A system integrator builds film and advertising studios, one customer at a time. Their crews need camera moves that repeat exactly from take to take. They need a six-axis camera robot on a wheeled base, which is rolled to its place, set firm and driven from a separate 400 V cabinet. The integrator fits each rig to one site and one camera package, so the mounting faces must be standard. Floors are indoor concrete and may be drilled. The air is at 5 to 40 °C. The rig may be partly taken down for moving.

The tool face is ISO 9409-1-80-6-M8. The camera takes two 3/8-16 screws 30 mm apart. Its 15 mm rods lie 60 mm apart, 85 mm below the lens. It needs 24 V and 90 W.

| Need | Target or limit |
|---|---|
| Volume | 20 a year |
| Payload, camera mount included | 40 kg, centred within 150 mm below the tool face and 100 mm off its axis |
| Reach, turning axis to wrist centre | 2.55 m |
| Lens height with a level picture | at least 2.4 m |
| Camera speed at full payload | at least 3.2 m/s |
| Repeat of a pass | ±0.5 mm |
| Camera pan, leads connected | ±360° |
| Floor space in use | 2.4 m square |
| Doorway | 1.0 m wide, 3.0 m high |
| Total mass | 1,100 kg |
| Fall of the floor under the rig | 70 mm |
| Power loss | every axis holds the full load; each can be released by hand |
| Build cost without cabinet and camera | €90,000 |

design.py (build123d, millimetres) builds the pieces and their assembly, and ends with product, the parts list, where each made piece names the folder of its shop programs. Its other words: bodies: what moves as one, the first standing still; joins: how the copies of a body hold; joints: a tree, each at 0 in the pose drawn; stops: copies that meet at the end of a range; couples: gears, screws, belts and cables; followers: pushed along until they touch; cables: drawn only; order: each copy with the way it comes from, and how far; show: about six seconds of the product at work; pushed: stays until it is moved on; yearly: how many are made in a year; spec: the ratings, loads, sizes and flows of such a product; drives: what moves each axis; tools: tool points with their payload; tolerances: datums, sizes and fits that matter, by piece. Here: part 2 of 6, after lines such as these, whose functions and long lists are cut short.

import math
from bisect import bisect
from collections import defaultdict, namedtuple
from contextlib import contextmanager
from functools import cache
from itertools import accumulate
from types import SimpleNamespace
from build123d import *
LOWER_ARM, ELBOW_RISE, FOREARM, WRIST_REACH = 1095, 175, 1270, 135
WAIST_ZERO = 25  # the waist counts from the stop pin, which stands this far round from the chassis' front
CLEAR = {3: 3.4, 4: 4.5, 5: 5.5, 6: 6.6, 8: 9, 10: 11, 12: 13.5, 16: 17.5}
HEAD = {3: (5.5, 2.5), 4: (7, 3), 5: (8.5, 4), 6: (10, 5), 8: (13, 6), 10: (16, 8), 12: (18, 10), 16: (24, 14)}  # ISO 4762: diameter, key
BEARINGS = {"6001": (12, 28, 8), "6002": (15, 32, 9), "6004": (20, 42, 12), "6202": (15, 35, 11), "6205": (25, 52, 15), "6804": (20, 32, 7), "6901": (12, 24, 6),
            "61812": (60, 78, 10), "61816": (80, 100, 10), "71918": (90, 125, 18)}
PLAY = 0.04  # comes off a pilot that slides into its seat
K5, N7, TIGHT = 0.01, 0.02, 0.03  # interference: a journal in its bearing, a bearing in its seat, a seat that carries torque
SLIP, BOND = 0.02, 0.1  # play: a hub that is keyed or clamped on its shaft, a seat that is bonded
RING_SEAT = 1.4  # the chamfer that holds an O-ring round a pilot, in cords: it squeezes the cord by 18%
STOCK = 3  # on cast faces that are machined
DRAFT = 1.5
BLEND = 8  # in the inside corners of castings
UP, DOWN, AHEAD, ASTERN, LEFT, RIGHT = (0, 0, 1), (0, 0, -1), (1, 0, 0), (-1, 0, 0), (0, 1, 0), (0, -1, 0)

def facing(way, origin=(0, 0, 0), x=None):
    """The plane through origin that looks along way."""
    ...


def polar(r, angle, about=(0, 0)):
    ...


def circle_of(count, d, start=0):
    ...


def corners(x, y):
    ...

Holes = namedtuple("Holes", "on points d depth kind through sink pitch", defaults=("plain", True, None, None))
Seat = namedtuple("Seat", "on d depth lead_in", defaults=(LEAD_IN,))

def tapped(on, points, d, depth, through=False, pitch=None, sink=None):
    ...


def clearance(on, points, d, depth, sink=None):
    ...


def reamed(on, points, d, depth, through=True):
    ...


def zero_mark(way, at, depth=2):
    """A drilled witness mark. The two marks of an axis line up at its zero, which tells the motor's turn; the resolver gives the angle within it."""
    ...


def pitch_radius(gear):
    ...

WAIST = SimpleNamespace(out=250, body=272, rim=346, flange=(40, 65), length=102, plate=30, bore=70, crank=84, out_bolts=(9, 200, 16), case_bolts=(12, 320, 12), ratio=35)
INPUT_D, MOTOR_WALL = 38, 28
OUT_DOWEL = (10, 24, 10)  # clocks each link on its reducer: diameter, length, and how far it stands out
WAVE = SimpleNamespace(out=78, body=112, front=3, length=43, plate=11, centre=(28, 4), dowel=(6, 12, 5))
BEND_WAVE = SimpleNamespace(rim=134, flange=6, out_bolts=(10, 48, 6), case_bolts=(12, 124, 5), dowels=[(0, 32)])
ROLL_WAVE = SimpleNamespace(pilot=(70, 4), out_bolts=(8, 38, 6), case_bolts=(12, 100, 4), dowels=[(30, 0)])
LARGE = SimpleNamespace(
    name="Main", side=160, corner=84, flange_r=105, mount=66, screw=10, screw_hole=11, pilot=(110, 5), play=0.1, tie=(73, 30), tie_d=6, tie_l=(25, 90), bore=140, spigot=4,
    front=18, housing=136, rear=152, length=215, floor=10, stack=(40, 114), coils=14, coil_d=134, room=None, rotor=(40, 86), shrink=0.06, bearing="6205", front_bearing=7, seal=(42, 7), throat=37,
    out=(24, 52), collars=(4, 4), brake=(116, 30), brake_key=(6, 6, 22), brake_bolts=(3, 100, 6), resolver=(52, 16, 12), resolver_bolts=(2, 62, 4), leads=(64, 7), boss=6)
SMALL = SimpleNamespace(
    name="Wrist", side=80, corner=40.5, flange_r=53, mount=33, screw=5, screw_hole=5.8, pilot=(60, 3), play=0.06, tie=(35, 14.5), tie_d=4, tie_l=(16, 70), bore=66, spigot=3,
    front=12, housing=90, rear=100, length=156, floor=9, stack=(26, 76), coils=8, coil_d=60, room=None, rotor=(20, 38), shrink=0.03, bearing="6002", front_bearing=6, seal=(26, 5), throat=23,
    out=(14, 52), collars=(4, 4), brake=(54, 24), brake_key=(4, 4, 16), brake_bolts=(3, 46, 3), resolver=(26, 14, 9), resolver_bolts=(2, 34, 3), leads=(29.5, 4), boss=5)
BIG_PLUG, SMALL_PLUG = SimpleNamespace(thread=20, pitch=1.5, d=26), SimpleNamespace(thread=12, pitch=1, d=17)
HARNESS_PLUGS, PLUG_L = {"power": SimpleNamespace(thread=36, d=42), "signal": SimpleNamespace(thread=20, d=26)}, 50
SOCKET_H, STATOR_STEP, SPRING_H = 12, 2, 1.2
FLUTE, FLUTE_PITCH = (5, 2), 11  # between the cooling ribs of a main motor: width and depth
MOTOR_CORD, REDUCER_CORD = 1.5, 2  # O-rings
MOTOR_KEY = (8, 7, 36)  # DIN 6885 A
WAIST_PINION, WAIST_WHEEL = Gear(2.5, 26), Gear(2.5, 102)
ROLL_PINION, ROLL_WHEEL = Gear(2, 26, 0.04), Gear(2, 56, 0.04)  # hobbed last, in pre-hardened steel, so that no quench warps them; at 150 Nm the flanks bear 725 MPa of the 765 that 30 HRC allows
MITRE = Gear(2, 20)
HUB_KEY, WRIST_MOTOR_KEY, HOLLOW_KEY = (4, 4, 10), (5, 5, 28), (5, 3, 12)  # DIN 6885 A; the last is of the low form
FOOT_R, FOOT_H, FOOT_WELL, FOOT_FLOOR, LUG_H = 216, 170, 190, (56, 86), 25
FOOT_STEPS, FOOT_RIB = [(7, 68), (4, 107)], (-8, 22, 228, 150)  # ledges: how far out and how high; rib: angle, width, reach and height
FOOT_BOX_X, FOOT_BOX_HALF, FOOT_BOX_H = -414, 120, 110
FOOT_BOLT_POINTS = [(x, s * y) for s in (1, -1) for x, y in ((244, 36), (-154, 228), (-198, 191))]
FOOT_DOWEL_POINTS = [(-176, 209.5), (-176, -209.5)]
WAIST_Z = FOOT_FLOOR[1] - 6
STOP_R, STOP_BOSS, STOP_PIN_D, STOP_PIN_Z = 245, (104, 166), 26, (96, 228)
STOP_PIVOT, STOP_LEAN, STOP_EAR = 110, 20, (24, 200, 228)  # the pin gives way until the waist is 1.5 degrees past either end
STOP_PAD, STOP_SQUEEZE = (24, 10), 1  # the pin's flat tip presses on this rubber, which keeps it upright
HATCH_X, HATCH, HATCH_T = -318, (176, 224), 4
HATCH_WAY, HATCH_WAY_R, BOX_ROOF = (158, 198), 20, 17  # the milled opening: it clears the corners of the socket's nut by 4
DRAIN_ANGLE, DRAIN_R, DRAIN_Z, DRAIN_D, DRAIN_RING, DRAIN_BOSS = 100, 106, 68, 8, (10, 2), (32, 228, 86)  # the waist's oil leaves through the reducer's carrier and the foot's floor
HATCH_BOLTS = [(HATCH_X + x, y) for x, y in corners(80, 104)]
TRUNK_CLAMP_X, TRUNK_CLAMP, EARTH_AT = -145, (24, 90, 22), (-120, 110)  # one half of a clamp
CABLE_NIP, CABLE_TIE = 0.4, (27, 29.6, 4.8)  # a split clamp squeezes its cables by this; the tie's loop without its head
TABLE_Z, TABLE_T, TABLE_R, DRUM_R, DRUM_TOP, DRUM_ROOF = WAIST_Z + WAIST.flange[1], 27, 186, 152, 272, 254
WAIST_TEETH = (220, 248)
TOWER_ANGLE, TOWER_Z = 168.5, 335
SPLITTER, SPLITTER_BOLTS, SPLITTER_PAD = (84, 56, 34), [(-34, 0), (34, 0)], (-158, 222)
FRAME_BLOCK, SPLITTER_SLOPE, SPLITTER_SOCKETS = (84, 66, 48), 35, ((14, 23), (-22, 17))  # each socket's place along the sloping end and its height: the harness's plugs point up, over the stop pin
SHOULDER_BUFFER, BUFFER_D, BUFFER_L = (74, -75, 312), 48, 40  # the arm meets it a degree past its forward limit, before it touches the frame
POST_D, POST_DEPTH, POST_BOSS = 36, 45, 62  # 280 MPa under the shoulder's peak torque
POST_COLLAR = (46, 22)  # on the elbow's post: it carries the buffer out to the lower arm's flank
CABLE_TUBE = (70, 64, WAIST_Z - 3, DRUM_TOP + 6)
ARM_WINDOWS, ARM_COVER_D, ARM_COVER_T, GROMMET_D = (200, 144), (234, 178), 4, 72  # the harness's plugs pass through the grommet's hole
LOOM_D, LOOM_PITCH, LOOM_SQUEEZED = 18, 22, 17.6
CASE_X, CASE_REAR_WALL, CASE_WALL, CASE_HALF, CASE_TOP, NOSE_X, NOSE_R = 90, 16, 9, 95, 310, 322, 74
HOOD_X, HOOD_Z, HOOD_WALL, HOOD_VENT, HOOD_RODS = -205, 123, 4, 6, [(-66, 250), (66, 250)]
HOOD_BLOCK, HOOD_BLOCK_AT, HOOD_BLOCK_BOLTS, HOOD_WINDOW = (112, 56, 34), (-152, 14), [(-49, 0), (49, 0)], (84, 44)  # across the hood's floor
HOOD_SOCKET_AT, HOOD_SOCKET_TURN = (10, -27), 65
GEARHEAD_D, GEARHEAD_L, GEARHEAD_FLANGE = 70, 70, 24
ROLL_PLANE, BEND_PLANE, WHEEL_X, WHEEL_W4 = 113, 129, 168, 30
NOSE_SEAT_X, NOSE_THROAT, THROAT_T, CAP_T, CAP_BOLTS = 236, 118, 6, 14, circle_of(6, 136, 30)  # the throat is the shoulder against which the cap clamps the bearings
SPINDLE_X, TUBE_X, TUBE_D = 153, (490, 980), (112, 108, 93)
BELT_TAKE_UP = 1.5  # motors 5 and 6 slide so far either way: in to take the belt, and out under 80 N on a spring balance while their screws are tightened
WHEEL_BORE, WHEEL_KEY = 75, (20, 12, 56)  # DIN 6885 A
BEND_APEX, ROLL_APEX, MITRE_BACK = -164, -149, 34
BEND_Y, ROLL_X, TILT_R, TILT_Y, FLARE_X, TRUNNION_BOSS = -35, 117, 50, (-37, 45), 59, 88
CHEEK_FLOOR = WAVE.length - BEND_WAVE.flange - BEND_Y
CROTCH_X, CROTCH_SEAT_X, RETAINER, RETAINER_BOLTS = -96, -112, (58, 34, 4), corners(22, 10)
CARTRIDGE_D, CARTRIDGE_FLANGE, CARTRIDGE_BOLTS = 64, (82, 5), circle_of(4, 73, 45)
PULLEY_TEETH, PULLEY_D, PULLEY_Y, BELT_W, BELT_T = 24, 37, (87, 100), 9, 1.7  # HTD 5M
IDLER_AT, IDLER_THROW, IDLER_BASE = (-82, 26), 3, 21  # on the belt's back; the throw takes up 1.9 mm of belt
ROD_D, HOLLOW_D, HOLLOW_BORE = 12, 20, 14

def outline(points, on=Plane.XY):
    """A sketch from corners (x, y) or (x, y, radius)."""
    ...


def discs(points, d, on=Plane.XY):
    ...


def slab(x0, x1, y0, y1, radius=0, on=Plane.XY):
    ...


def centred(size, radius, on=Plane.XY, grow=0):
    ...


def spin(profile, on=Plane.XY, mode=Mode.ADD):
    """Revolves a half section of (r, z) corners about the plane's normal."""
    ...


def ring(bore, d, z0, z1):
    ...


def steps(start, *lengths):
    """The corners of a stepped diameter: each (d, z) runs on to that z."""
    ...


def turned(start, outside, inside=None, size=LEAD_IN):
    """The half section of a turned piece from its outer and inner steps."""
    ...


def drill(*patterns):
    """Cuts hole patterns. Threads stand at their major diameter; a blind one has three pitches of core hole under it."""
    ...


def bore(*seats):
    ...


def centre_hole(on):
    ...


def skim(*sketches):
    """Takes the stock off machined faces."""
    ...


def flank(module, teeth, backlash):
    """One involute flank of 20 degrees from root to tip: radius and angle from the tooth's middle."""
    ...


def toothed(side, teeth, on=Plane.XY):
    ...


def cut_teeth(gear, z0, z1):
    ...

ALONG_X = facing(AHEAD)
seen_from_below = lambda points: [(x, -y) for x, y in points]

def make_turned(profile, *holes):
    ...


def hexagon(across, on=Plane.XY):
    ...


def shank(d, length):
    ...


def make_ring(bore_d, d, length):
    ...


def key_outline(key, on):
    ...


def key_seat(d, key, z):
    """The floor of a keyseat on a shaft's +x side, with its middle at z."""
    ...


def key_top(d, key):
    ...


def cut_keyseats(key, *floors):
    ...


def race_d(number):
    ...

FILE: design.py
def raceway(number, play=0):
    """The groove in the inner ring; the balls that run in it are drawn in one with the outer ring."""
    bore_d, d, wide = BEARINGS[number]
    r, deep, half = race_d(number) / 2, 0.02 * (d - bore_d) - play, 0.08 * (d - bore_d) - play
    return [(r - deep, wide / 2 - half), (r + 1, wide / 2 - half), (r + 1, wide / 2 + half), (r - deep, wide / 2 + half)]


def make_inner_ring(number):
    bore_d, _, wide = BEARINGS[number]
    with BuildPart() as inner:
        spin(turned(0, [(race_d(number), wide)], [(bore_d, wide)], 0.3))
        spin(raceway(number), mode=Mode.SUBTRACT)
    return inner.part


def make_outer_ring(number):
    with BuildPart() as outer:
        spin(turned(0, [BEARINGS[number][1:]], [(race_d(number) + 0.1, BEARINGS[number][2])], 0.3))
        spin(raceway(number, 0.05))
    return outer.part


def make_seal(bore_d, d, wide):
    """A rotary shaft seal with its lip toward +z, drawn free: its coat is over the seat and its lip under the shaft."""
    r, lip = d / 2 + 0.1, bore_d / 2 - 0.25
    return make_turned([(lip + 1.5, 0), (r, 0), (r, wide), (r - 1.5, wide), (r - 1.5, 1.5), (lip + 2.5, 1.5), (lip + 2.5, wide - 1), (lip, wide - 1), (lip, wide - 2)])


def make_plug_screw(d, head, long):
    with BuildPart() as plug:
        spin(shank(d, long) + [(head / 2, 0), (head / 2, 3), (head / 2 - 1, 4), (0, 4)])
        extrude(hexagon(d / 2, Plane.XY.offset(4)), -6, mode=Mode.SUBTRACT)
    return plug.part


def make_o_ring(bore_d, cord):
    with BuildPart() as o_ring:
        Torus((bore_d + cord) / 2, cord / 2)
    return o_ring.part


STOP_POST = turned(-POST_DEPTH, [(POST_D + TIGHT, BUFFER_L)], size=1)
POST_PULL_HOLE = tapped(Plane.XY.offset(BUFFER_L), [(0, 0)], 10, 16)


def make_stop_post():
    return make_turned(STOP_POST, POST_PULL_HOLE)


ELBOW_POST = turned(-POST_DEPTH + 1, [(POST_D + TIGHT, 0), POST_COLLAR, (POST_D, POST_COLLAR[1] + BUFFER_L)], size=1)
ELBOW_PULL_HOLE = POST_PULL_HOLE._replace(on=POST_PULL_HOLE.on.offset(POST_COLLAR[1]))


def make_elbow_post():
    return make_turned(ELBOW_POST, ELBOW_PULL_HOLE)


def make_buffer():
    r, inner = BUFFER_D / 2, POST_D / 2 - 0.3
    return make_turned([(inner, 0), (r, 0), (r, BUFFER_L, 3), (inner, BUFFER_L)])


def make_pull_dowel():
    return make_turned(turned(0, [(12, 80)], size=1), tapped(Plane.XY.offset(80), [(0, 0)], 6, 12))


def make_grommet():
    """It is slit, and is closed round the harness once that is threaded; the slit is left out."""
    r, inner = GROMMET_D / 2, 18
    return make_turned([(inner, -3), (r + 4, -3), (r + 4, 0), (r, 0), (r, ARM_COVER_T), (r + 4, ARM_COVER_T), (r + 4, ARM_COVER_T + 4, 3), (inner, ARM_COVER_T + 4)])


def make_socket(plug):
    """A keyed panel socket: its thread goes into the wall and its barrel takes the plug."""
    with BuildPart() as socket:
        spin(steps(-6, (plug.thread, 0), (plug.d, 3), (plug.d - 6, SOCKET_H)) + [(0, SOCKET_H), (0, -6)])
        extrude(slab(0, plug.d / 2 - 2, -1, 1, on=Plane.XY.offset(3)), SOCKET_H - 3)
    return socket.part


def make_plug(plug):
    """An angled plug; its lead leaves toward +x."""
    with BuildPart() as shell:
        spin([(0, 3), (plug.d / 2, 3), (plug.d / 2, SOCKET_H + plug.d, plug.d / 4), (0, SOCKET_H + plug.d)])
        spin(ring(0, plug.d - 5, 0, plug.d), facing(AHEAD, (0, 0, SOCKET_H + plug.d / 2)))
        add(make_socket(plug), mode=Mode.SUBTRACT)
    return shell.part


def make_straight_plug(plug):
    with BuildPart() as shell:
        spin(turned(3, [(plug.d, PLUG_L / 2), (plug.d - 6, PLUG_L)]))
        add(make_socket(plug), mode=Mode.SUBTRACT)
    return shell.part


def make_panel_socket(thread, flange, wall):
    with BuildPart() as socket:
        spin(steps(-wall - 16, (thread, 0), (flange, 4), (thread + 2, 16)) + [(thread / 2 - 3, 16), (thread / 2 - 3, 4), (0, 4), (0, -wall - 16)])
        extrude(slab(thread / 2 - 5, thread / 2 - 2, -1.5, 1.5, on=Plane.XY.offset(4)), 12)
        extrude(discs(circle_of(6, thread / 2.4, 30), 2, Plane.XY.offset(4)), 8)
    return socket.part


def make_splitter(size, toe=0):
    """A potted harness block with its leads on all sides; toe: how far one end slopes out."""
    long, wide, high = size
    with BuildPart() as block:
        extrude(outline([(-long / 2, -wide / 2, 8), (long / 2 + toe, -wide / 2, 5 if toe else 8), (long / 2, wide / 2, 8), (-long / 2, wide / 2, 8)]), high)
        fillet(block.edges().group_by(Axis.Z)[-1], 4)
        drill(clearance(Plane.XY.offset(high), SPLITTER_BOLTS, 5, high, (10, high - 10)))
    return block.part


SPLITTER_TOE = FRAME_BLOCK[1] * math.tan(math.radians(SPLITTER_SLOPE))
FRAME_SOCKETS = [Pos((FRAME_BLOCK[0] + SPLITTER_TOE) / 2, 0, 0) * Rot(0, 0, SPLITTER_SLOPE) * ALONG_X.location * Pos(*p) for p in SPLITTER_SOCKETS]


def make_frame_block():
    """The trunks and the leads of motors 1 and 2 are potted in it; the harness plugs into its sloping end."""
    with BuildPart() as block:
        add(make_splitter(FRAME_BLOCK, SPLITTER_TOE))
        for at, plug in zip(FRAME_SOCKETS, HARNESS_PLUGS.values()):
            add(at * make_socket(plug))
    return block.part


HOOD_SOCKETS = [Pos(x, 0, HOOD_WALL) * Rot(0, 0, HOOD_SOCKET_TURN) for x in HOOD_SOCKET_AT]
HOOD_BLOCK_THREADS = tapped(Plane.XY, HOOD_BLOCK_BOLTS, 5, 10, True)


def make_hood_block():
    """The leads of motors 3 to 6 are potted in it. Its plinth fills a window in the hood's floor and carries the harness's sockets."""
    with BuildPart() as block:
        extrude(centred(HOOD_BLOCK[:2], 8), -HOOD_BLOCK[2])
        fillet(block.edges().group_by(Axis.Z)[0], 4)
        extrude(centred(HOOD_WINDOW, 6, grow=-0.5), HOOD_WALL)
        for at, plug in zip(HOOD_SOCKETS, HARNESS_PLUGS.values()):
            add(at * make_socket(plug))
        drill(HOOD_BLOCK_THREADS)
    return block.part


LOOM_SOCKETS = [facing(LEFT, (26 * k, SPLITTER[1] / 2, SPLITTER[2] / 2)) for k in (-1, 0, 1)]
LOOM_PLUG = (24, 45)


def make_nose_block():
    """The same block with a socket for each hose."""
    with BuildPart() as block:
        add(make_splitter(SPLITTER))
        for on in LOOM_SOCKETS:
            spin(ring(0, LOOM_D, 0, SOCKET_H), on)
    return block.part


def make_loom_plug():
    return make_turned(turned(0, [(LOOM_PLUG[0], 20), (LOOM_D + 3, LOOM_PLUG[1])], [(LOOM_D, SOCKET_H), (0, LOOM_PLUG[1])]))


# ================================================================ servo motors
def octagon(m):
    """The section of a motor's extruded housing."""
    flat = m.corner * math.sqrt(2) - m.side / 2
    return [p for sx, sy, way in ((1, 1, 1), (-1, 1, -1), (-1, -1, 1), (1, -1, -1)) for p in [(sx * m.side / 2, sy * flat), (sx * flat, sy * m.side / 2)][::way]]


def ribbed(m):
    """The same section with cooling ribs on its eight sides; the wrist motors are plain."""
    points, (wide, deep), out = [Vector(p) for p in octagon(m)], FLUTE, []
    for a, b in zip(points, points[1:] + points[:1]):
        along, count = (b - a).normalized(), int((b - a).length / FLUTE_PITCH - 1.5) * (m is not SMALL)
        middles = [(a + b) / 2 + along * FLUTE_PITCH * (k - (count - 1) / 2) for k in range(count)]
        out += [a, *[p + along * u + Vector(-along.Y, along.X) * v for p in middles for u, v in ((-wide / 2, 0), (1 - wide / 2, deep), (wide / 2 - 1, deep), (wide / 2, 0))]]
    return [(p.X, p.Y) for p in out]


def tie_points(m):
    x, y = m.tie
    return [(x, y), (-y, x), (-x, -y), (y, -x)]


def bolt_points(bolts, start=0):
    return circle_of(*bolts[:2], start)


def flange_outline(m, on=Plane.XY):
    with BuildSketch(on) as sketch:
        Rectangle(m.side, m.side)
        Circle(m.flange_r, mode=Mode.INTERSECT)
    return sketch.sketch


def rear_bearing_z(m):
    return m.housing - m.spigot


def round_d(m):
    """The round from which the octagon is milled."""
    return 2 * math.ceil(math.hypot(*octagon(m)[0]) + 1)


def make_motor_end(profile, sketch, holes):
    with BuildPart() as end:
        spin(profile)
        extrude(sketch, 250, both=True, mode=Mode.INTERSECT)
        drill(*holes)
    return end.part


def front_shield(m):
    return turned(-m.pilot[1], [(m.pilot[0] - m.play, 0), (2 * m.flange_r, m.front), (m.bore - STATOR_STEP - m.play, m.front + m.spigot)],
                  [(m.seal[0], m.seal[1] - m.pilot[1]), (m.throat, m.front_bearing), (BEARINGS[m.bearing][1] - N7, m.front + m.spigot)], 0.5)


def front_shield_holes(m):
    return [Holes(Plane.XY.offset(m.front), corners(m.mount, m.mount), m.screw_hole, m.front), clearance(facing(DOWN), seen_from_below(tie_points(m)), m.tie_d, m.front, (HEAD[m.tie_d][0] + 0.6, m.tie_d + 0.5))]


def take_up_slots(points, d, on):
    """Slots along y in which a wrist motor slides."""
    with BuildSketch(on) as sketch:
        with Locations(*points):
            SlotCenterToCenter(2 * BELT_TAKE_UP, d, rotation=90)
    return sketch.sketch


def make_front_shield(m):
    mounting, ties = front_shield_holes(m)
    with BuildPart() as shield:
        add(make_motor_end(front_shield(m), centred((m.side, m.side), 0), [mounting, ties]))
        if m.room:
            spin(ring(*m.room[:2], m.room[2], m.front + m.spigot), mode=Mode.SUBTRACT)
        if m is SMALL:
            extrude(take_up_slots(mounting.points, mounting.d, mounting.on), -m.front, mode=Mode.SUBTRACT)
    return shield.part


def housing_bore(m):
    return turned(m.front, [(round_d(m) + 2, m.housing)], [(m.bore - STATOR_STEP, m.stack[0]), (m.bore, m.housing)])


def housing_threads(m):
    return [tapped(facing(DOWN, (0, 0, m.front)), seen_from_below(tie_points(m)), m.tie_d, 3 * m.tie_d + 2), tapped(Plane.XY.offset(m.housing), tie_points(m), m.tie_d, 3 * m.tie_d + 2)]


def make_motor_housing(m):
    with BuildPart() as housing:
        extrude(outline(ribbed(m), Plane.XY.offset(m.front)), m.housing - m.front)
        spin(housing_bore(m), mode=Mode.INTERSECT)
        drill(*housing_threads(m))
    return housing.part


def rear_shield(m):
    _, d, wide = BEARINGS[m.bearing]
    return turned(rear_bearing_z(m), [(m.bore - m.play, m.housing), (round_d(m), m.rear)], [(d + SLIP, rear_bearing_z(m) + wide + SPRING_H), (m.throat, m.rear)], 0.5)


def rear_shield_holes(m):
    face, thick = Plane.XY.offset(m.rear), m.room[2] if m.room else m.rear - rear_bearing_z(m)
    return [clearance(face, tie_points(m), m.tie_d, m.rear - m.housing), tapped(face, bolt_points(m.brake_bolts, 90), m.brake_bolts[2], thick, True), Holes(face, [(m.leads[0], 0)], m.leads[1], thick)]


def make_rear_shield(m):
    with BuildPart() as shield:
        add(make_motor_end(rear_shield(m), outline(octagon(m)), rear_shield_holes(m)))
        if m.room:
            spin(ring(*m.room[:2], rear_bearing_z(m), m.rear - m.room[2]), mode=Mode.SUBTRACT)
    return shield.part


def motor_sockets(m):
    """Power and feedback: on the cap's side of a main motor, on the end of a wrist motor."""
    if m is not SMALL:
        return [(BIG_PLUG, facing(AHEAD, (m.side / 2, -18, m.length - 30), DOWN)), (SMALL_PLUG, facing(AHEAD, (m.side / 2, 18, m.length - 30), DOWN))]
    return [(SMALL_PLUG, facing(UP, (20, y, m.length), ASTERN)) for y in (-11, 11)]


def motor_cap(m):
    return turned(m.rear, [(round_d(m), m.length - m.boss), (m.bore + 1, m.length)], [(m.bore, m.length - m.floor), (0, m.length)], 0.5)


def cap_holes(m):
    ties = clearance(Plane.XY.offset(m.length - m.boss), tie_points(m), m.tie_d, m.length - m.boss - m.rear)
    return [ties, *[tapped(on, [(0, 0)], plug.thread, m.floor if m is SMALL else 18, True, plug.pitch) for plug, on in motor_sockets(m)]]


def make_motor_cap(m):
    return make_motor_end(motor_cap(m), outline(octagon(m)), cap_holes(m))


def brake_end(m):
    return m.rear + m.brake[1]


def tail_end(m):
    return brake_end(m) + m.resolver[1]


def tail_hole(m):
    """A screw and washer here clamp the resolver's rotor and the brake's hub against the shaft's shoulder."""
    return tapped(Plane.XY.offset(tail_end(m) - 0.5), [(0, 0)], 4, 10)


def motor_shaft(m):
    journal, _, wide = BEARINGS[m.bearing]
    collar, rear = race_d(m.bearing) // 1 - 1, rear_bearing_z(m)
    return turned(-m.out[1], [(m.out[0] - SLIP, -m.pilot[1] - 1), (journal + K5, m.front_bearing + wide), (collar, m.stack[0] - m.collars[0]), (m.rotor[0] + m.shrink, m.stack[1]), (m.rotor[0] + 4, m.stack[1] + m.collars[1]), (collar, rear),
                              (journal + K5, m.rear + 3.1), (journal - 3 - SLIP, brake_end(m)), (m.resolver[2] - SLIP, tail_end(m) - 0.5)], size=0.4)


def brake_key_seat(m):
    return facing(AHEAD, ((BEARINGS[m.bearing][0] - 3) / 2 - 0.6 * m.brake_key[1], 0, (m.rear + 3 + brake_end(m)) / 2), UP)


def make_preload_spring(m):
    """A wave spring behind the sliding rear bearing; drawn as a ring of its fitted height."""
    d = BEARINGS[m.bearing][1]
    return make_ring(0.8 * d, d - 0.5, SPRING_H)


MOTOR_KEY_SEAT = facing(AHEAD, (LARGE.out[0] / 2 - 4, 0, -LARGE.out[1] + 4 + MOTOR_KEY[2] / 2), UP)
SHAFT_END_HOLE = tapped(facing(DOWN, (0, 0, -LARGE.out[1])), [(0, 0)], 8, 22)
WRIST_MOTOR_KEY_SEAT = key_seat(SMALL.out[0], WRIST_MOTOR_KEY, 1.5 - SMALL.out[1] + WRIST_MOTOR_KEY[2] / 2)
FLAT, SPIGOT = 1, 2


def cut_flat(d, z0, z1):
    """A flat on +x."""
    extrude(slab(-d, d, z0, z1, on=facing(AHEAD, (d / 2 - FLAT, 0, 0))), FLAT + 1, mode=Mode.SUBTRACT)


def make_motor_shaft(m):
    with BuildPart() as shaft:
        spin(motor_shaft(m))
        drill(tail_hole(m))
        cut_keyseats(m.brake_key, brake_key_seat(m))
        cut_flat(m.resolver[2], brake_end(m) + 1, tail_end(m))
        if m is not SMALL:
            extrude(key_outline(MOTOR_KEY, MOTOR_KEY_SEAT), 5, mode=Mode.SUBTRACT)
            drill(SHAFT_END_HOLE)
        else:
            centre_hole(facing(DOWN, (0, 0, -m.out[1])))
            cut_keyseats(WRIST_MOTOR_KEY, WRIST_MOTOR_KEY_SEAT)
    return shaft.part


def make_stator(m):
    (z0, z1), gap = m.stack, m.rotor[1] / 2 + 0.5
    coil = lambda z, way: [(m.coil_d / 2, z), (m.coil_d / 2, z + way * m.coils, 3), (gap + 2, z + way * m.coils, 3), (gap + 2, z)]
    return make_turned([(gap, z0), *coil(z0, -1)[::-1], ((m.bore - BOND) / 2, z0), ((m.bore - BOND) / 2, z1), *coil(z1, 1), (gap, z1)])


def make_rotor(m):
    with BuildPart() as rotor:
        spin(turned(m.stack[0], [(m.rotor[1], m.stack[1])], [(m.rotor[0], m.stack[1])], 0.4))
        with PolarLocations(m.rotor[1] / 2, 10):
            Box(m.rotor[1] / 12, m.rotor[1] / 30, 2 * m.length, mode=Mode.SUBTRACT)
    return rotor.part


def resolver_holes(m):
    return tapped(Plane.XY.offset(brake_end(m)), bolt_points(m.resolver_bolts), m.resolver_bolts[2], 2 * m.resolver_bolts[2])


def brake_hub_d(m):
    return round(1.45 * BEARINGS[m.bearing][0])


def make_brake(m):
    """Friction plate, armature and magnet body of a spring-applied brake. Its spigot centres it in the rear shield, and its bore centres the resolver."""
    with BuildPart() as brake:
        hub, lining = brake_hub_d(m), m.brake_bolts[1] - 2.4 * m.brake_bolts[2]
        start = m.rear - SPIGOT
        spin(steps(start, (m.throat - PLAY, m.rear), (m.brake[0], brake_end(m))) + steps(start, (BEARINGS[m.bearing][0] + 4, m.rear + 3), (lining + 1, m.rear + 8), (hub + 1, brake_end(m)))[::-1])
        drill(clearance(Plane.XY.offset(brake_end(m)), bolt_points(m.brake_bolts, 90), m.brake_bolts[2], m.brake[1]), resolver_holes(m))
    return brake.part


def make_brake_disc(m):
    journal, lining = BEARINGS[m.bearing][0], m.brake_bolts[1] - 2.4 * m.brake_bolts[2]
    with BuildPart() as disc:
        spin(turned(m.rear + 3.1, [(lining, m.rear + 7.9), (brake_hub_d(m), brake_end(m) - SPIGOT - 1), (journal, brake_end(m) + 1)], [(journal - 3, brake_end(m) + 1)], 0.3))
        cut_keyway(journal - 3, m.brake_key, m.rear, brake_end(m) + 1)
    return disc.part


def make_resolver_stator(m):
    d, long, _ = m.resolver
    z = brake_end(m)
    return make_turned(steps(z - SPIGOT, (brake_hub_d(m) + 1 - PLAY, z), (m.resolver_bolts[1] + 2 * m.resolver_bolts[2], z + 3), (d, z + long)) + [(0.32 * d + 0.3, z + long), (0.32 * d + 0.3, z - SPIGOT)],
                       clearance(Plane.XY.offset(z + 3), bolt_points(m.resolver_bolts), m.resolver_bolts[2], 3))


def make_resolver_rotor(m):
    """Its D-shaped bore clocks it on the shaft's flat."""
    d, long, seat = m.resolver
    with BuildPart() as rotor:
        spin(turned(brake_end(m) + 1, [(0.64 * d, tail_end(m))], [(seat, tail_end(m))], 0.3))
        extrude(slab(seat / 2 - FLAT + SLIP, seat / 2 + 0.5, -seat / 3, seat / 3, on=Plane.XY.offset(brake_end(m) + 1.3)), long - 1.6)
    return rotor.part


# ================================================================ reducers
def out_holes(g):
    return tapped(facing(DOWN), bolt_points(g.out_bolts), g.out_bolts[2], g.plate - 6, True)


def out_dowel(g):
    """Its place between two of the output's screws, seen from the link."""
    return [polar(g.out_bolts[1] / 2, 180 / g.out_bolts[0])]


def case_points(g):
    return bolt_points(g.case_bolts, 180 / g.case_bolts[0])


def main_bearing_z(g):
    return 12, g.length - 30


def make_reducer_case(g):
    """The ring with the pins, and the seats of the two main bearings."""
    front, rear = main_bearing_z(g)
    inside = steps(8, (g.out + 0.4, front), (g.out + 12, front + 12), (g.out - 8, rear), (g.out + 12, rear + 12), (g.out + 0.4, g.length))
    return make_turned(steps(8, (g.body, g.flange[0]), (g.rim, g.flange[1]), (g.body - PLAY, g.length)) + inside[::-1], clearance(Plane.XY.offset(g.flange[1]), case_points(g), g.case_bolts[2], g.flange[1] - g.flange[0]))


def make_main_bearing(g):
    return make_ring(g.out - 15.9, g.out + 12, 12)


def input_d(g):
    return g.bore + 20 if g.bore else INPUT_D

def make_reducer_carrier(g):
    """Output plate and rear plate, joined by three pillars through the discs."""
    with BuildPart() as carrier:
        front, rear = main_bearing_z(g)
        room = input_d(g) + 0.6
        spin(steps(0, (g.out - PLAY, front - 0.1), (g.out - 16, g.plate)) + [(g.bore / 2, g.plate), (g.bore / 2, 0)])
        spin(ring(room, g.out - 16, rear, rear + 16))
        extrude(discs(circle_of(3, 2 * g.crank, 60), 0.5 * g.crank, Plane.XY.offset(g.plate)), rear - g.plate)
        drill(out_holes(g), Holes(Plane.XY.offset(rear + 16), circle_of(3, 2 * g.crank), 20, 16), Holes(facing(DOWN), seen_from_below(out_dowel(g)), OUT_DOWEL[0] + SLIP, OUT_DOWEL[2] + 2))
        if g is WAIST:
            drill(Holes(Plane.XY.offset(g.plate), [polar(DRAIN_R, DRAIN_ANGLE)], DRAIN_D, g.plate))
    return carrier.part


def make_cycloid_disc(g):
    with BuildPart() as disc:
        lobes, r = 39, g.out / 2 - 4.2
        thick = (main_bearing_z(g)[1] - g.plate - 3) / 2
        extrude(toothed([(r - 3, 3.6), (r - 0.8, 2.2), (r, 0.9)], lobes), thick)
        top = Plane.XY.offset(thick)
        drill(Holes(top, [(0, 0)], input_d(g) + 6, thick), Holes(top, circle_of(3, 2 * g.crank, 60), 0.5 * g.crank + 6, thick), Holes(top, circle_of(3, 2 * g.crank), 28, thick))
    return disc.part


def make_crankshaft(g):
    rear = main_bearing_z(g)[1]
    return make_turned([(0, g.plate)] + steps(g.plate, (28, rear), (20, rear + 18), (2 * g.crank - input_d(g) - 0.6, rear + 28)) + [(0, rear + 28)])


def cut_keyway(bore_d, key, z0, z1):
    extrude(slab(0, bore_d / 2 + 0.45 * key[1], -key[0] / 2, key[0] / 2, on=Plane.XY.offset(z0)), z1 - z0, mode=Mode.SUBTRACT)


INPUT_END = -LARGE.out[1] - 6


def make_input_gear():
    with BuildPart() as gear:
        spin(turned(INPUT_END, [(INPUT_D, -6)], [(CLEAR[8], -LARGE.out[1]), (LARGE.out[0], -6)]))
        cut_keyway(LARGE.out[0], MOTOR_KEY, -LARGE.out[1], -6)
    return gear.part


def make_centre_gear():
    with BuildPart() as gear:
        z0, z1 = WAIST_TEETH
        tip, low = pitch_radius(WAIST_WHEEL) + WAIST_WHEEL.module, WAIST_Z + WAIST.plate + 1
        spin(steps(low, (input_d(WAIST), z1 - 10)) + [(tip - 16, z1 - 10), (tip - 16, z0), (tip, z0), (tip, z1), *steps(z1, (86, DRUM_ROOF), (BEARINGS["61816"][0] + K5, DRUM_ROOF + 9.5)), (WAIST.bore / 2 + 2, DRUM_ROOF + 9.5), (WAIST.bore / 2 + 2, low)])
        cut_teeth(WAIST_WHEEL, z0, z1)
    return gear.part


PINION_END, PINION_TOP = WAIST_TEETH[0] - 1 - TOWER_Z, WAIST_TEETH[1] + 1 - TOWER_Z
PINION_BORE = LARGE.out[0] - SLIP - TIGHT
PINION_BLANK = turned(PINION_END, [(2 * pitch_radius(WAIST_PINION) + 2 * WAIST_PINION.module, PINION_TOP), (42, -6)], [(32, -LARGE.out[1]), (PINION_BORE, -6)])


def make_waist_pinion():
    with BuildPart() as pinion:
        spin(PINION_BLANK)
        cut_teeth(WAIST_PINION, PINION_END, PINION_TOP)
        cut_keyway(LARGE.out[0], MOTOR_KEY, -LARGE.out[1], -6)
    return pinion.part


TUBE_COLLAR = 84
CABLE_SLEEVE = turned(CABLE_TUBE[2], [(TUBE_COLLAR, WAIST_Z), (CABLE_TUBE[0] - 0.15, CABLE_TUBE[3])], [(CABLE_TUBE[1], CABLE_TUBE[3])])


def make_cable_tube():
    return make_turned(CABLE_SLEEVE)


def wave_threads(g):
    return tapped(facing(DOWN), bolt_points(g.out_bolts), g.out_bolts[2], WAVE.plate, True)


def wave_case(outside):
    """Circular spline, the outer ring of the crossed-roller bearing, and the housing of the input shaft."""
    inside = steps(WAVE.front, (WAVE.out + 0.2, 9), (WAVE.out + 12.2, 19), (WAVE.out + 3.2, WAVE.length - 4), (ROD_D + 0.1, outside[-1][1]))
    return steps(WAVE.front, *outside) + inside[::-1]


BEND_CASE_HOLES = clearance(Plane.XY.offset(WAVE.length), case_points(BEND_WAVE), BEND_WAVE.case_bolts[2], BEND_WAVE.flange)
ROLL_CASE_HOLES = clearance(facing(DOWN, (0, 0, WAVE.front)), case_points(ROLL_WAVE), ROLL_WAVE.case_bolts[2], WAVE.length - WAVE.front, (8, 4.5))
WAVE_ENDS = {"bend": PULLEY_Y[1] + BEND_Y, "roll": ROLL_X - 16}
MITRE_KEY_Z, PULLEY_KEY_Z = MITRE_BACK - 7, sum(PULLEY_Y) / 2
WAVE_KEY_SEATS = {"bend": key_seat(ROD_D, HUB_KEY, PULLEY_KEY_Z + BEND_Y), "roll": key_seat(ROD_D, HUB_KEY, ROLL_X - MITRE_KEY_Z)}


def make_bend_case():
    return make_turned(wave_case([(WAVE.body - PLAY, WAVE.length - BEND_WAVE.flange), (BEND_WAVE.rim, WAVE.length), (40, PULLEY_Y[0] + BEND_Y - 1.2)]), BEND_CASE_HOLES)


def make_roll_case():
    d, long = ROLL_WAVE.pilot
    return make_turned(wave_case([(WAVE.body, WAVE.length), (d - PLAY, WAVE.length + long), (40, ROLL_X - MITRE_BACK - 0.5)]), ROLL_CASE_HOLES)


def make_wave_output(g):
    """Output flange, bearing ring and flexspline cup."""
    (centre, deep), end, floor = WAVE.centre, WAVE.length - 5, WAVE.plate + 3
    profile = [(0, deep), (centre / 2, deep), (centre / 2, 0), *steps(0, (WAVE.out - PLAY, 9.1), (WAVE.out + 12, 18.9), (WAVE.out + 3, end)), (WAVE.out / 2, end), (WAVE.out / 2, floor), (0, floor)]
    return make_turned(profile, wave_threads(g), Holes(facing(DOWN), seen_from_below(g.dowels), WAVE.dowel[0] + SLIP, WAVE.dowel[2] + 2))


def make_wave_input(kind):
    with BuildPart() as generator:
        start, end = WAVE.length - 17, WAVE_ENDS[kind]
        spin([(0, start)] + steps(start, (WAVE.out - 0.4, WAVE.length - 5), (ROD_D, end)) + [(0, end)])
        cut_keyseats(HUB_KEY, WAVE_KEY_SEATS[kind])
    return generator.part


GEARHEAD_END = WHEEL_X + WHEEL_W4 + 2 - CASE_X


def make_gearhead():
    """Planetary gearhead; z = 0 bears on the gearcase, and the motor's screws pass through its flange."""
    with BuildPart() as case:
        extrude(flange_outline(SMALL), -GEARHEAD_FLANGE)
        spin(ring(0, GEARHEAD_D - PLAY, 0, GEARHEAD_L))
        spin(steps(-GEARHEAD_FLANGE, (SMALL.pilot[0], 4 - GEARHEAD_FLANGE), (30, 34), (56.4, GEARHEAD_L - 22), (30.1, GEARHEAD_L)) + [(0, GEARHEAD_L), (0, -GEARHEAD_FLANGE)], mode=Mode.SUBTRACT)
        drill(clearance(Plane.XY, corners(SMALL.mount, SMALL.mount), SMALL.screw, GEARHEAD_FLANGE))
    return case.part


GEARHEAD_SHAFT, GEARHEAD_KEY = 22, (6, 6, 28)
GEARHEAD_KEY_SEAT = facing(AHEAD, (GEARHEAD_SHAFT / 2 - 3.5, 0, GEARHEAD_END - 17), UP)
GEARHEAD_END_HOLE = tapped(Plane.XY.offset(GEARHEAD_END - 0.5), [(0, 0)], 6, 14)


def make_gearhead_output():
    with BuildPart() as carrier:
        spin([(0, 34.2)] + steps(34.2, (56, GEARHEAD_L - 22.2), (30, WHEEL_X - 2 - CASE_X), (GEARHEAD_SHAFT, GEARHEAD_END - 0.5)) + [(0, GEARHEAD_END - 0.5)])
        extrude(key_outline(GEARHEAD_KEY, GEARHEAD_KEY_SEAT), 5, mode=Mode.SUBTRACT)
        drill(GEARHEAD_END_HOLE)
    return carrier.part


SUN_SET_SCREW = tapped(facing(AHEAD, (14, 0, -30)), [(0, 0)], 4, 5, True)


def make_gearhead_sun():
    with BuildPart() as sun:
        spin(turned(-SMALL.out[1] - 5.8, [(28, -18)], [(0, -SMALL.out[1]), (SMALL.out[0], -18)]))
        cut_keyway(SMALL.out[0], WRIST_MOTOR_KEY, -SMALL.out[1], -18)
        drill(SUN_SET_SCREW)
    return sun.part


def tip_d(gear):
    return gear.module * (gear.teeth + 2)


ROLL_PINION_BLANK = turned(0, [(tip_d(ROLL_PINION), WHEEL_W4 + 4)], [(GEARHEAD_SHAFT - TIGHT, WHEEL_W4 + 4)])
ROLL_WHEEL_BLANK = turned(WHEEL_X, [(tip_d(ROLL_WHEEL), WHEEL_X + WHEEL_W4), (100, NOSE_SEAT_X)], [(WHEEL_BORE, NOSE_SEAT_X)])


def make_roll_pinion():
    with BuildPart() as pinion:
        spin(ROLL_PINION_BLANK)
        cut_teeth(ROLL_PINION, 0, WHEEL_W4 + 4)
        cut_keyway(GEARHEAD_SHAFT, GEARHEAD_KEY, 0, WHEEL_W4 + 4)
    return pinion.part


def make_roll_wheel():
    with BuildPart() as wheel:
        spin(ROLL_WHEEL_BLANK)
        cut_teeth(ROLL_WHEEL, WHEEL_X, WHEEL_X + WHEEL_W4)
        cut_keyway(WHEEL_BORE, WHEEL_KEY, WHEEL_X, NOSE_SEAT_X)
    return wheel.part


# Every mitre gear and pulley is driven by a key; the set screw over the key only holds it along its shaft.
HUB_KEYS = {ROD_D: HUB_KEY, SMALL.out[0]: WRIST_MOTOR_KEY, HOLLOW_D: HOLLOW_KEY}
HUB_SCREWS = {ROD_D: "M4x8", SMALL.out[0]: "M4x6", HOLLOW_D: "M4x5"}
HUB_D, HOLLOW_HUB_L = 32, SPINDLE_X - BEND_PLANE - (PULLEY_Y[1] - PULLEY_Y[0])


def hub_screw(bore_d, d, z):
    return tapped(facing(AHEAD, (d / 2, 0, z)), [(0, 0)], 4, d / 2 - key_top(bore_d, HUB_KEYS[bore_d]), True)


def mitre_screw(bore_d):
    return hub_screw(bore_d, HUB_D, MITRE_KEY_Z + 1)


def make_mitre_gear(bore_d):
    """The apex of the pitch cone is the origin and the hub lies toward +z."""
    with BuildPart() as gear:
        cone, face = pitch_radius(MITRE) * math.sqrt(2), 8
        side = [(math.tan(math.pi / 4 + math.atan(r / cone - 1)), a * math.sqrt(2)) for r, a in flank(MITRE.module, MITRE.teeth * math.sqrt(2), 2 * MITRE.backlash)]
        loft([toothed([(slope * z, a) for slope, a in side], MITRE.teeth, Plane.XY.offset(z)) for z in (12, 23)], ruled=True)
        along = lambda s, up: ((s + up) / math.sqrt(2), (s - up) / math.sqrt(2))
        toe = along(cone - face, -2.5)
        spin([(0, toe[1]), toe, along(cone - face, 3), along(cone, 3), along(cone, -4), (0, along(cone, -4)[1])], mode=Mode.INTERSECT)
        spin([(0, 22)] + steps(22, (HUB_D, MITRE_BACK - 1), (race_d("6001") if bore_d == ROD_D else race_d("6004"), MITRE_BACK)) + [(0, MITRE_BACK)])
        drill(Holes(Plane.XY.offset(MITRE_BACK), [(0, 0)], bore_d, MITRE_BACK), mitre_screw(bore_d))
        cut_keyway(bore_d, HUB_KEYS[bore_d], 0, MITRE_BACK)
    return gear.part


PULLEY_W = PULLEY_Y[1] - PULLEY_Y[0]


def pulley_screw(bore_d):
    """In a tooth's gap, under the belt's track; on the hollow shaft, in the hub."""
    return hub_screw(bore_d, HUB_D, PULLEY_Y[0] - 5) if bore_d == HOLLOW_D else hub_screw(bore_d, PULLEY_D, PULLEY_KEY_Z)


def make_pulley(bore_d, hub=(), flanged=False, seat=None):
    """hub: the diameter and length of its steps, from the collar that bears on a bearing; seat: the bearing that it holds. One pulley of each pair has no flanges, so that the belt slides on."""
    with BuildPart() as pulley:
        y0, y1 = PULLEY_Y
        rim, start = PULLEY_D + (6 if flanged else -1), y0 - sum(long for _, long in hub)
        collars = [(d, start + run) for (d, _), run in zip(hub, accumulate(long for _, long in hub))]
        inside = [(bore_d, y1 - BEARINGS[seat][2]), (BEARINGS[seat][1] - K5, y1)] if seat else [(bore_d, y1)]
        spin(steps(start, *collars, (rim, y0 + 1.5), (PULLEY_D, y1 - 1.5), (rim, y1)) + steps(start, *inside)[::-1])
        extrude(discs(circle_of(PULLEY_TEETH, PULLEY_D - 1.2), 3.1, Plane.XY.offset(y0 + 1.5)), PULLEY_W - 3, mode=Mode.SUBTRACT)
        cut_keyway(bore_d, HUB_KEYS[bore_d], start, y1)
        drill(pulley_screw(bore_d))
    return pulley.part


def belt_outline(span, r, idler, on):
    """Round two pulleys at the radius r, and under an idler (x, y, radius) that presses the upper run in."""
    with BuildSketch(on) as sketch:
        with BuildLine():
            near, far, (*centre, radius) = (0, 0), (-span, 0), idler
            toward = lambda p: math.degrees(math.atan2(centre[1], centre[0] - p[0]))
            wrap = lambda p: math.degrees(math.acos((r + radius) / math.dist(p, centre)))
            a, b = toward(near) - wrap(near), toward(far) + wrap(far)
            first = ThreePointArc(polar(r, -90), polar(r, 0), polar(r, a))
            dip = ThreePointArc(polar(-radius, a, centre), polar(-radius, (a + b) / 2, centre), polar(-radius, b, centre))
            last = ThreePointArc(polar(r, b, far), polar(r, 180, far), polar(r, 270, far))
            for start, end in ((first, dip), (dip, last), (last, first)):
                Line(start @ 1, end @ 0)
        make_face()
    return sketch.sketch


def make_wrist_belt(span):
    with BuildPart() as belt:
        on, r = Plane.XY.offset(PULLEY_KEY_Z), BEARINGS["6202"][1] / 2
        extrude(belt_outline(span, PULLEY_D / 2 + BELT_T, (*IDLER_AT, r), on), BELT_W / 2, both=True)
        extrude(belt_outline(span, PULLEY_D / 2, (*IDLER_AT, r + BELT_T), on), BELT_W, both=True, mode=Mode.SUBTRACT)
    return belt.part


def make_belt(span):
    with BuildPart() as belt:
        with BuildSketch(Plane.XY.offset(PULLEY_KEY_Z)):
            with Locations((-span / 2, 0)):
                SlotCenterToCenter(span, PULLEY_D + 2 * BELT_T)
                SlotCenterToCenter(span, PULLEY_D, mode=Mode.SUBTRACT)
        extrude(amount=BELT_W / 2, both=True)
    return belt.part


IDLER_Y = PULLEY_KEY_Z - BEARINGS["6202"][2] / 2
IDLER_POST = turned(CHEEK_FLOOR, [(IDLER_BASE, IDLER_Y), (BEARINGS["6202"][0] + K5, IDLER_Y + 9)], size=0.5)
IDLER_HOLE, IDLER_FLATS = clearance(Plane.XY.offset(IDLER_Y + 9), [(IDLER_THROW, 0)], 5, IDLER_Y + 9 - CHEEK_FLOOR), (IDLER_Y - 12, IDLER_Y - 1)


def make_idler_post():
    """An eccentric: it is turned by its flats until the belt is taut, and its screw then clamps it."""
    with BuildPart() as post:
        spin(IDLER_POST)
        for way in (AHEAD, ASTERN):
            extrude(slab(-IDLER_BASE, IDLER_BASE, *IDLER_FLATS, on=facing(way, (way[0] * (IDLER_BASE / 2 - FLAT), 0, 0), (0, way[0], 0))), 2 * FLAT, mode=Mode.SUBTRACT)
        drill(IDLER_HOLE)
    return post.part


CARTRIDGE_END = PULLEY_Y[0] - 1
TRUNNION_D = BEARINGS["61812"][0] - SLIP  # slides into its bearing on mounting paste: the bend reducer alone locates the tilt housing along its axis
CARTRIDGE = turned(MITRE_BACK, [(TRUNNION_D, MITRE_BACK + BEARINGS["61812"][2]), (CARTRIDGE_D - PLAY, CHEEK_FLOOR), (CARTRIDGE_FLANGE[0], CHEEK_FLOOR + CARTRIDGE_FLANGE[1]), (40, CARTRIDGE_END)],
                   [(BEARINGS["6001"][1] + SLIP, MITRE_BACK + 8), (22, CARTRIDGE_END - 8), (BEARINGS["6001"][1] + SLIP, CARTRIDGE_END)], 0.5)  # the outer rings slide up to their shoulders
CARTRIDGE_HOLES = clearance(Plane.XY.offset(CHEEK_FLOOR + CARTRIDGE_FLANGE[1]), CARTRIDGE_BOLTS, 4, CARTRIDGE_FLANGE[1])
CROSS_SHAFT_Y = (16, PULLEY_Y[1])
CROSS_SHAFT = turned(CROSS_SHAFT_Y[0], [(ROD_D + K5, CROSS_SHAFT_Y[1])], size=0.5)
CROSS_KEY_SEATS = [key_seat(ROD_D, HUB_KEY, z) for z in (MITRE_KEY_Z, PULLEY_KEY_Z)]


def make_cartridge():
    return make_turned(CARTRIDGE, CARTRIDGE_HOLES)


def make_cross_shaft():
    with BuildPart() as shaft:
        spin(CROSS_SHAFT)
        centre_hole(Plane.XY.offset(CROSS_SHAFT_Y[1]))
        cut_keyseats(HUB_KEY, *CROSS_KEY_SEATS)
    return shaft.part


# The two drive shafts in the forearm, measured from axis 3. Both run in ball bearings at each end.
# Each has a third bearing, which lifts its whirling speed over 6,000 rpm; they run at 4,200 and 3,000.
ROD_ENDS, HOLLOW_ENDS = (ROLL_PLANE, FOREARM + CROTCH_X), (BEND_PLANE + BEARINGS["6901"][2] + 1, FOREARM + BEND_APEX - 16)
ROD_KEY_SEATS = [key_seat(ROD_D, HUB_KEY, x) for x in (ROLL_PLANE + PULLEY_W / 2, FOREARM + ROLL_APEX + MITRE_KEY_Z)]
HOLLOW_KEY_SEATS = [key_seat(HOLLOW_D, HOLLOW_KEY, x) for x in (SPINDLE_X - 7, FOREARM + BEND_APEX - MITRE_KEY_Z)]
ROD_END_HOLE = tapped(Plane.XY.offset(ROD_ENDS[1]), [(0, 0)], 4, 10)


def make_inner_shaft():
    with BuildPart() as shaft:
        spin(ring(0, ROD_D, *ROD_ENDS))
        cut_keyseats(HUB_KEY, *ROD_KEY_SEATS)
        drill(ROD_END_HOLE)
    return shaft.part


def make_hollow_shaft():
    with BuildPart() as shaft:
        spin(ring(HOLLOW_BORE, HOLLOW_D - PLAY, *HOLLOW_ENDS))
        cut_keyseats(HOLLOW_KEY, *HOLLOW_KEY_SEATS)
    return shaft.part


def make_middle_bush():
    return make_ring(ROD_D + 0.06, HOLLOW_BORE - BOND, 15)


# ================================================================ cast links: each is a skin less its cores, then machined
def flip(on):
    return Plane(on.origin, on.x_dir, -on.z_dir)


def case_cuts(g, on, thread, through=False):
    """Pilot, O-ring's seat and threads for a reducer's case; on is the plane of its output face."""
    seat = flip(on.offset(g.flange[1]))
    return Seat(seat, g.body, g.length - g.flange[1] + 1, RING_SEAT * REDUCER_CORD), tapped(seat, case_points(g), g.case_bolts[2], thread, through)


def output_cuts(g, on, recess, grip, sink=0):
    """Pilot and screw holes for a reducer's output."""
    d = g.out_bolts[2]
    return Seat(on.offset(recess), g.out, recess), clearance(flip(on.offset(-grip - sink)), bolt_points(g.out_bolts), d, grip + sink, (HEAD[d][0] + (1 if sink else 4), sink))


def dowel_hole(on, points, dowel):
    d, long, proud = dowel
    return reamed(on, points, d - TIGHT, long - proud + 1, False)


def motor_cuts(m, on, deep):
    pilot = Seat(on, m.pilot[0], deep, RING_SEAT * MOTOR_CORD) if m is LARGE else Seat(on, m.pilot[0] + 0.2, deep)
    return pilot, tapped(on, corners(m.mount, m.mount), m.screw, 20 if m is LARGE else CASE_REAR_WALL, m is SMALL)


def post_seat(on):
    return Seat(on, POST_D, POST_DEPTH)


def pad(sketch, high, mode=Mode.ADD):
    extrude(sketch, high, taper=DRAFT, mode=mode)


def draft_sides(sketch, high, draft=DRAFT):
    """Trims a casting to a block that leans in both ways from the parting."""
    with BuildPart() as block:
        for way in (1, -1):
            extrude(sketch, way * high, taper=draft)
    add(block.part, mode=Mode.INTERSECT)


def blend(casting, radius=BLEND):
    """Rounds the inside corner between the last feature and the body that it stands on."""
    fillet(casting.edges(Select.NEW), radius)


def cone(d, z0, z1):
    """A round boss or pocket that narrows from z0 to z1 by the draft."""
    profile = [(0, z0), (d / 2, z0), (d / 2 - abs(z1 - z0) * math.tan(math.radians(DRAFT)), z1), (0, z1)]
    return profile if z1 > z0 else profile[::-1]


# ---------------------------------------------------------------- foot
WAIST_ON, FOOT_SOLE, LUG_TOP, HATCH_ON = Plane.XY.offset(WAIST_Z), Plane.XY.offset(-STOCK), Plane.XY.offset(LUG_H), Plane.XY.offset(FOOT_BOX_H)
FOOT_PILOT, FOOT_CARRIER_HOLES = output_cuts(WAIST, WAIST_ON, FOOT_FLOOR[1] - WAIST_Z, 22)
FOOT_OUT_DOWEL, FOOT_MARK = dowel_hole(WAIST_ON, out_dowel(WAIST), OUT_DOWEL), zero_mark(UP, (FOOT_WELL + 4, 0, FOOT_H))
COLLAR_SEAT = Seat(WAIST_ON, TUBE_COLLAR + 1, WAIST_Z - CABLE_TUBE[2], 0)
TRUNK_CLAMP_ON = facing(DOWN, (TRUNK_CLAMP_X, 0, FOOT_FLOOR[0] - 1))
TRUNK_CLAMP_THREADS = tapped(TRUNK_CLAMP_ON, [(0, -36), (0, 36)], 6, 14)
EARTH_THREAD = tapped(facing(DOWN, (*EARTH_AT, FOOT_FLOOR[0] - 1)), [(0, 0)], 6, 14, sink=(28, 0))
FOOT_BOLTS = clearance(LUG_TOP, FOOT_BOLT_POINTS, 16, LUG_H, (32, 0))
FOOT_DOWELS = reamed(facing(DOWN), seen_from_below(FOOT_DOWEL_POINTS), 12.1, 16, False)
HATCH_THREADS = tapped(HATCH_ON, HATCH_BOLTS, 5, 12)
STOP_AT = Rot(0, 0, WAIST_ZERO) * Pos(STOP_R, 0, 0)
STOP_ON = Plane(STOP_AT * Pos(0, 0, STOP_PIVOT) * ALONG_X.location)
STOP_PIVOT_HOLE = reamed(STOP_ON.offset(50), [(0, 0)], 12 - TIGHT, 90, False)
STOP_FLOOR = STOP_PIN_Z[0] + STOP_SQUEEZE - STOP_PAD[1]
STOP_PAD_SEAT = Seat(Plane(STOP_AT).offset(STOP_FLOOR + STOCK), STOP_PAD[0], STOCK, 0)
FOOT_DRAINS = Holes(Plane.XY.offset(FOOT_FLOOR[1]), circle_of(6, 330, 30), 9, FOOT_FLOOR[1] - FOOT_FLOOR[0])
DRAIN_PORT = Holes(WAIST_ON, [polar(DRAIN_R, DRAIN_ANGLE)], DRAIN_D, WAIST_Z - DRAIN_Z, through=False, sink=(DRAIN_RING[0] + 2 * DRAIN_RING[1], 0.75 * DRAIN_RING[1]))
DRAIN_PLUG = tapped(Plane(Rot(0, 0, DRAIN_ANGLE) * Pos(DRAIN_BOSS[1] - 1, 0, DRAIN_Z) * ALONG_X.location), [(0, 0)], 12, 18, True, 1.5)
DRAIN_GALLERY = Holes(DRAIN_PLUG.on, [(0, 0)], 10.5, DRAIN_BOSS[1] - DRAIN_R + DRAIN_D / 2, through=False)


def stop_pocket(z, wide):
    """The room that the stop pin needs at a height when it leans either way."""
    lean = math.radians(STOP_LEAN)
    half = max(20, (z - STOP_PIVOT) * math.tan(lean) + STOP_PIN_D / 2 / math.cos(lean) + 0.05)
    with BuildSketch(Plane(STOP_AT).offset(z)) as sketch:
        SlotOverall(2 * half, wide, rotation=90)
    return sketch.sketch


@cache
def foot_skin():
    with BuildPart() as foot:
        spin([(0, -STOCK), (FOOT_R + 3, -STOCK), (FOOT_R - 1, FOOT_H - 26, 30), (FOOT_WELL + 9, FOOT_H, 4), (0, FOOT_H)])
        for side in (1, -1):
            pad(outline([(x, side * y, r) for x, y, r in ((0, 170, 10), (-160, 270, 30), (-240, 203, 30), (-170, 20, 10))], FOOT_SOLE), LUG_H + 2 * STOCK)
            blend(foot)
        pad(slab(100, 268, -72, 72, 28, FOOT_SOLE), LUG_H + 2 * STOCK)
        spin(cone(STOP_BOSS[0], -STOCK, STOP_BOSS[1]), Plane(STOP_AT))
        loft([stop_pocket(z, STOP_PIN_D + play) for z, play in ((STOP_FLOOR + STOCK, 1.5), (STOP_PIVOT + 21, 3.8), (STOP_BOSS[1] + 1, 5.8))], ruled=True, mode=Mode.SUBTRACT)
        pad(slab(FOOT_BOX_X, -150, -FOOT_BOX_HALF, FOOT_BOX_HALF, 16, FOOT_SOLE), FOOT_BOX_H + 2 * STOCK)
        blend(foot)
        for out, high in FOOT_STEPS:
            spin([(0, -STOCK), (FOOT_R + out + 1, -STOCK), (FOOT_R + out - 2, high - 3), (FOOT_R - 2, high), (0, high)])
        for angle, wide, reach, high in (FOOT_RIB, (DRAIN_ANGLE, *DRAIN_BOSS)):
            pad(slab(FOOT_R - 20, reach, -wide / 2, wide / 2, 8, FOOT_SOLE.rotated((0, 0, angle))), high + STOCK)
        spin([(0, FOOT_FLOOR[1]), (FOOT_WELL - 3, FOOT_FLOOR[1], 8), (FOOT_WELL, FOOT_H + 1), (0, FOOT_H + 1)], mode=Mode.SUBTRACT)
    return foot.part


def hatch_way(on):
    return centred(HATCH_WAY, HATCH_WAY_R, on.shift_origin((HATCH_X, 0, on.origin.Z)))


@cache
def foot_core():
    """The cable room under the floor, its bay under the stop pin and the connector box, with prints below and above."""
    with BuildPart() as core:
        low = FOOT_SOLE.offset(-30)
        pad(slab(FOOT_BOX_X + 13, -150, -FOOT_BOX_HALF + 13, FOOT_BOX_HALF - 13, 30, FOOT_SOLE), FOOT_BOX_H - BOX_ROOF + STOCK)
        spin(ring(0, 2 * FOOT_R - 4, -10, FOOT_H), mode=Mode.SUBTRACT)
        pad(hatch_way(FOOT_SOLE), FOOT_BOX_H + 30)
        pad(slab(-260, -150, -55, 55, 0, FOOT_SOLE), FOOT_FLOOR[0] - 2)
        spin([(0, low.origin.Z), (FOOT_R - 20, low.origin.Z), (FOOT_R - 18, -STOCK), (FOOT_R - 20, FOOT_FLOOR[0], 8), (37, FOOT_FLOOR[0]), (36, FOOT_FLOOR[1] + 20), (0, FOOT_FLOOR[1] + 20)])
        pad(slab(FOOT_BOX_X + 20, -150, -55, 55, 0, flip(FOOT_SOLE)), 30)
        pad(slab(-80, 32, -32, 32, 26, Plane(STOP_AT).offset(low.origin.Z)), FOOT_FLOOR[0] - low.origin.Z)
        pad(centred(TRUNK_CLAMP[:2], 6, TRUNK_CLAMP_ON.offset(-3), 2), 3 + STOCK, Mode.SUBTRACT)
        spin(cone(24, -3, STOCK), EARTH_THREAD.on, Mode.SUBTRACT)
    return core.part


def hatch_outline(on, grow=0):
    return slab(HATCH_X - HATCH[0] / 2 - grow, HATCH_X + HATCH[0] / 2, -HATCH[1] / 2 - grow, HATCH[1] / 2 + grow, 0 if grow else 10, on)


def make_foot():
    with BuildPart() as foot:
        add(foot_skin())
        add(foot_core(), mode=Mode.SUBTRACT)
        skim(slab(-450, 320, -300, 300, on=facing(DOWN)), slab(-450, HATCH_X + HATCH[0] / 2 + 2, -150, 150, on=HATCH_ON))
        skim(centred(TRUNK_CLAMP[:2], 10, TRUNK_CLAMP_ON, 5))
        extrude(hatch_way(HATCH_ON), -BOX_ROOF - 1, mode=Mode.SUBTRACT)
        bore(FOOT_PILOT, COLLAR_SEAT, STOP_PAD_SEAT)
        drill(DRAIN_PORT, DRAIN_GALLERY, DRAIN_PLUG)
        spin([(0, -0.3 * DRAIN_GALLERY.d), (DRAIN_GALLERY.d / 2, 0), (0, 0)], DRAIN_GALLERY.on.offset(-DRAIN_GALLERY.depth), Mode.SUBTRACT)  # the drill's point
        drill(FOOT_DRAINS, FOOT_CARRIER_HOLES, FOOT_BOLTS, FOOT_DOWELS, HATCH_THREADS, STOP_PIVOT_HOLE, TRUNK_CLAMP_THREADS, EARTH_THREAD, FOOT_OUT_DOWEL, FOOT_MARK)
    return foot.part


def make_cable_clamp(ways):
    """One of two like halves; z = 0 is the face on which they meet."""
    with BuildPart() as half:
        extrude(centred(TRUNK_CLAMP[:2], 4), -TRUNK_CLAMP[2])
        drill(clearance(Plane.XY, TRUNK_CLAMP_THREADS.points, 6, TRUNK_CLAMP[2]))
        for d, y in ways:
            extrude(discs([(y, CABLE_NIP / 2)], d, ALONG_X), TRUNK_CLAMP[0], both=True, mode=Mode.SUBTRACT)
    return half.part
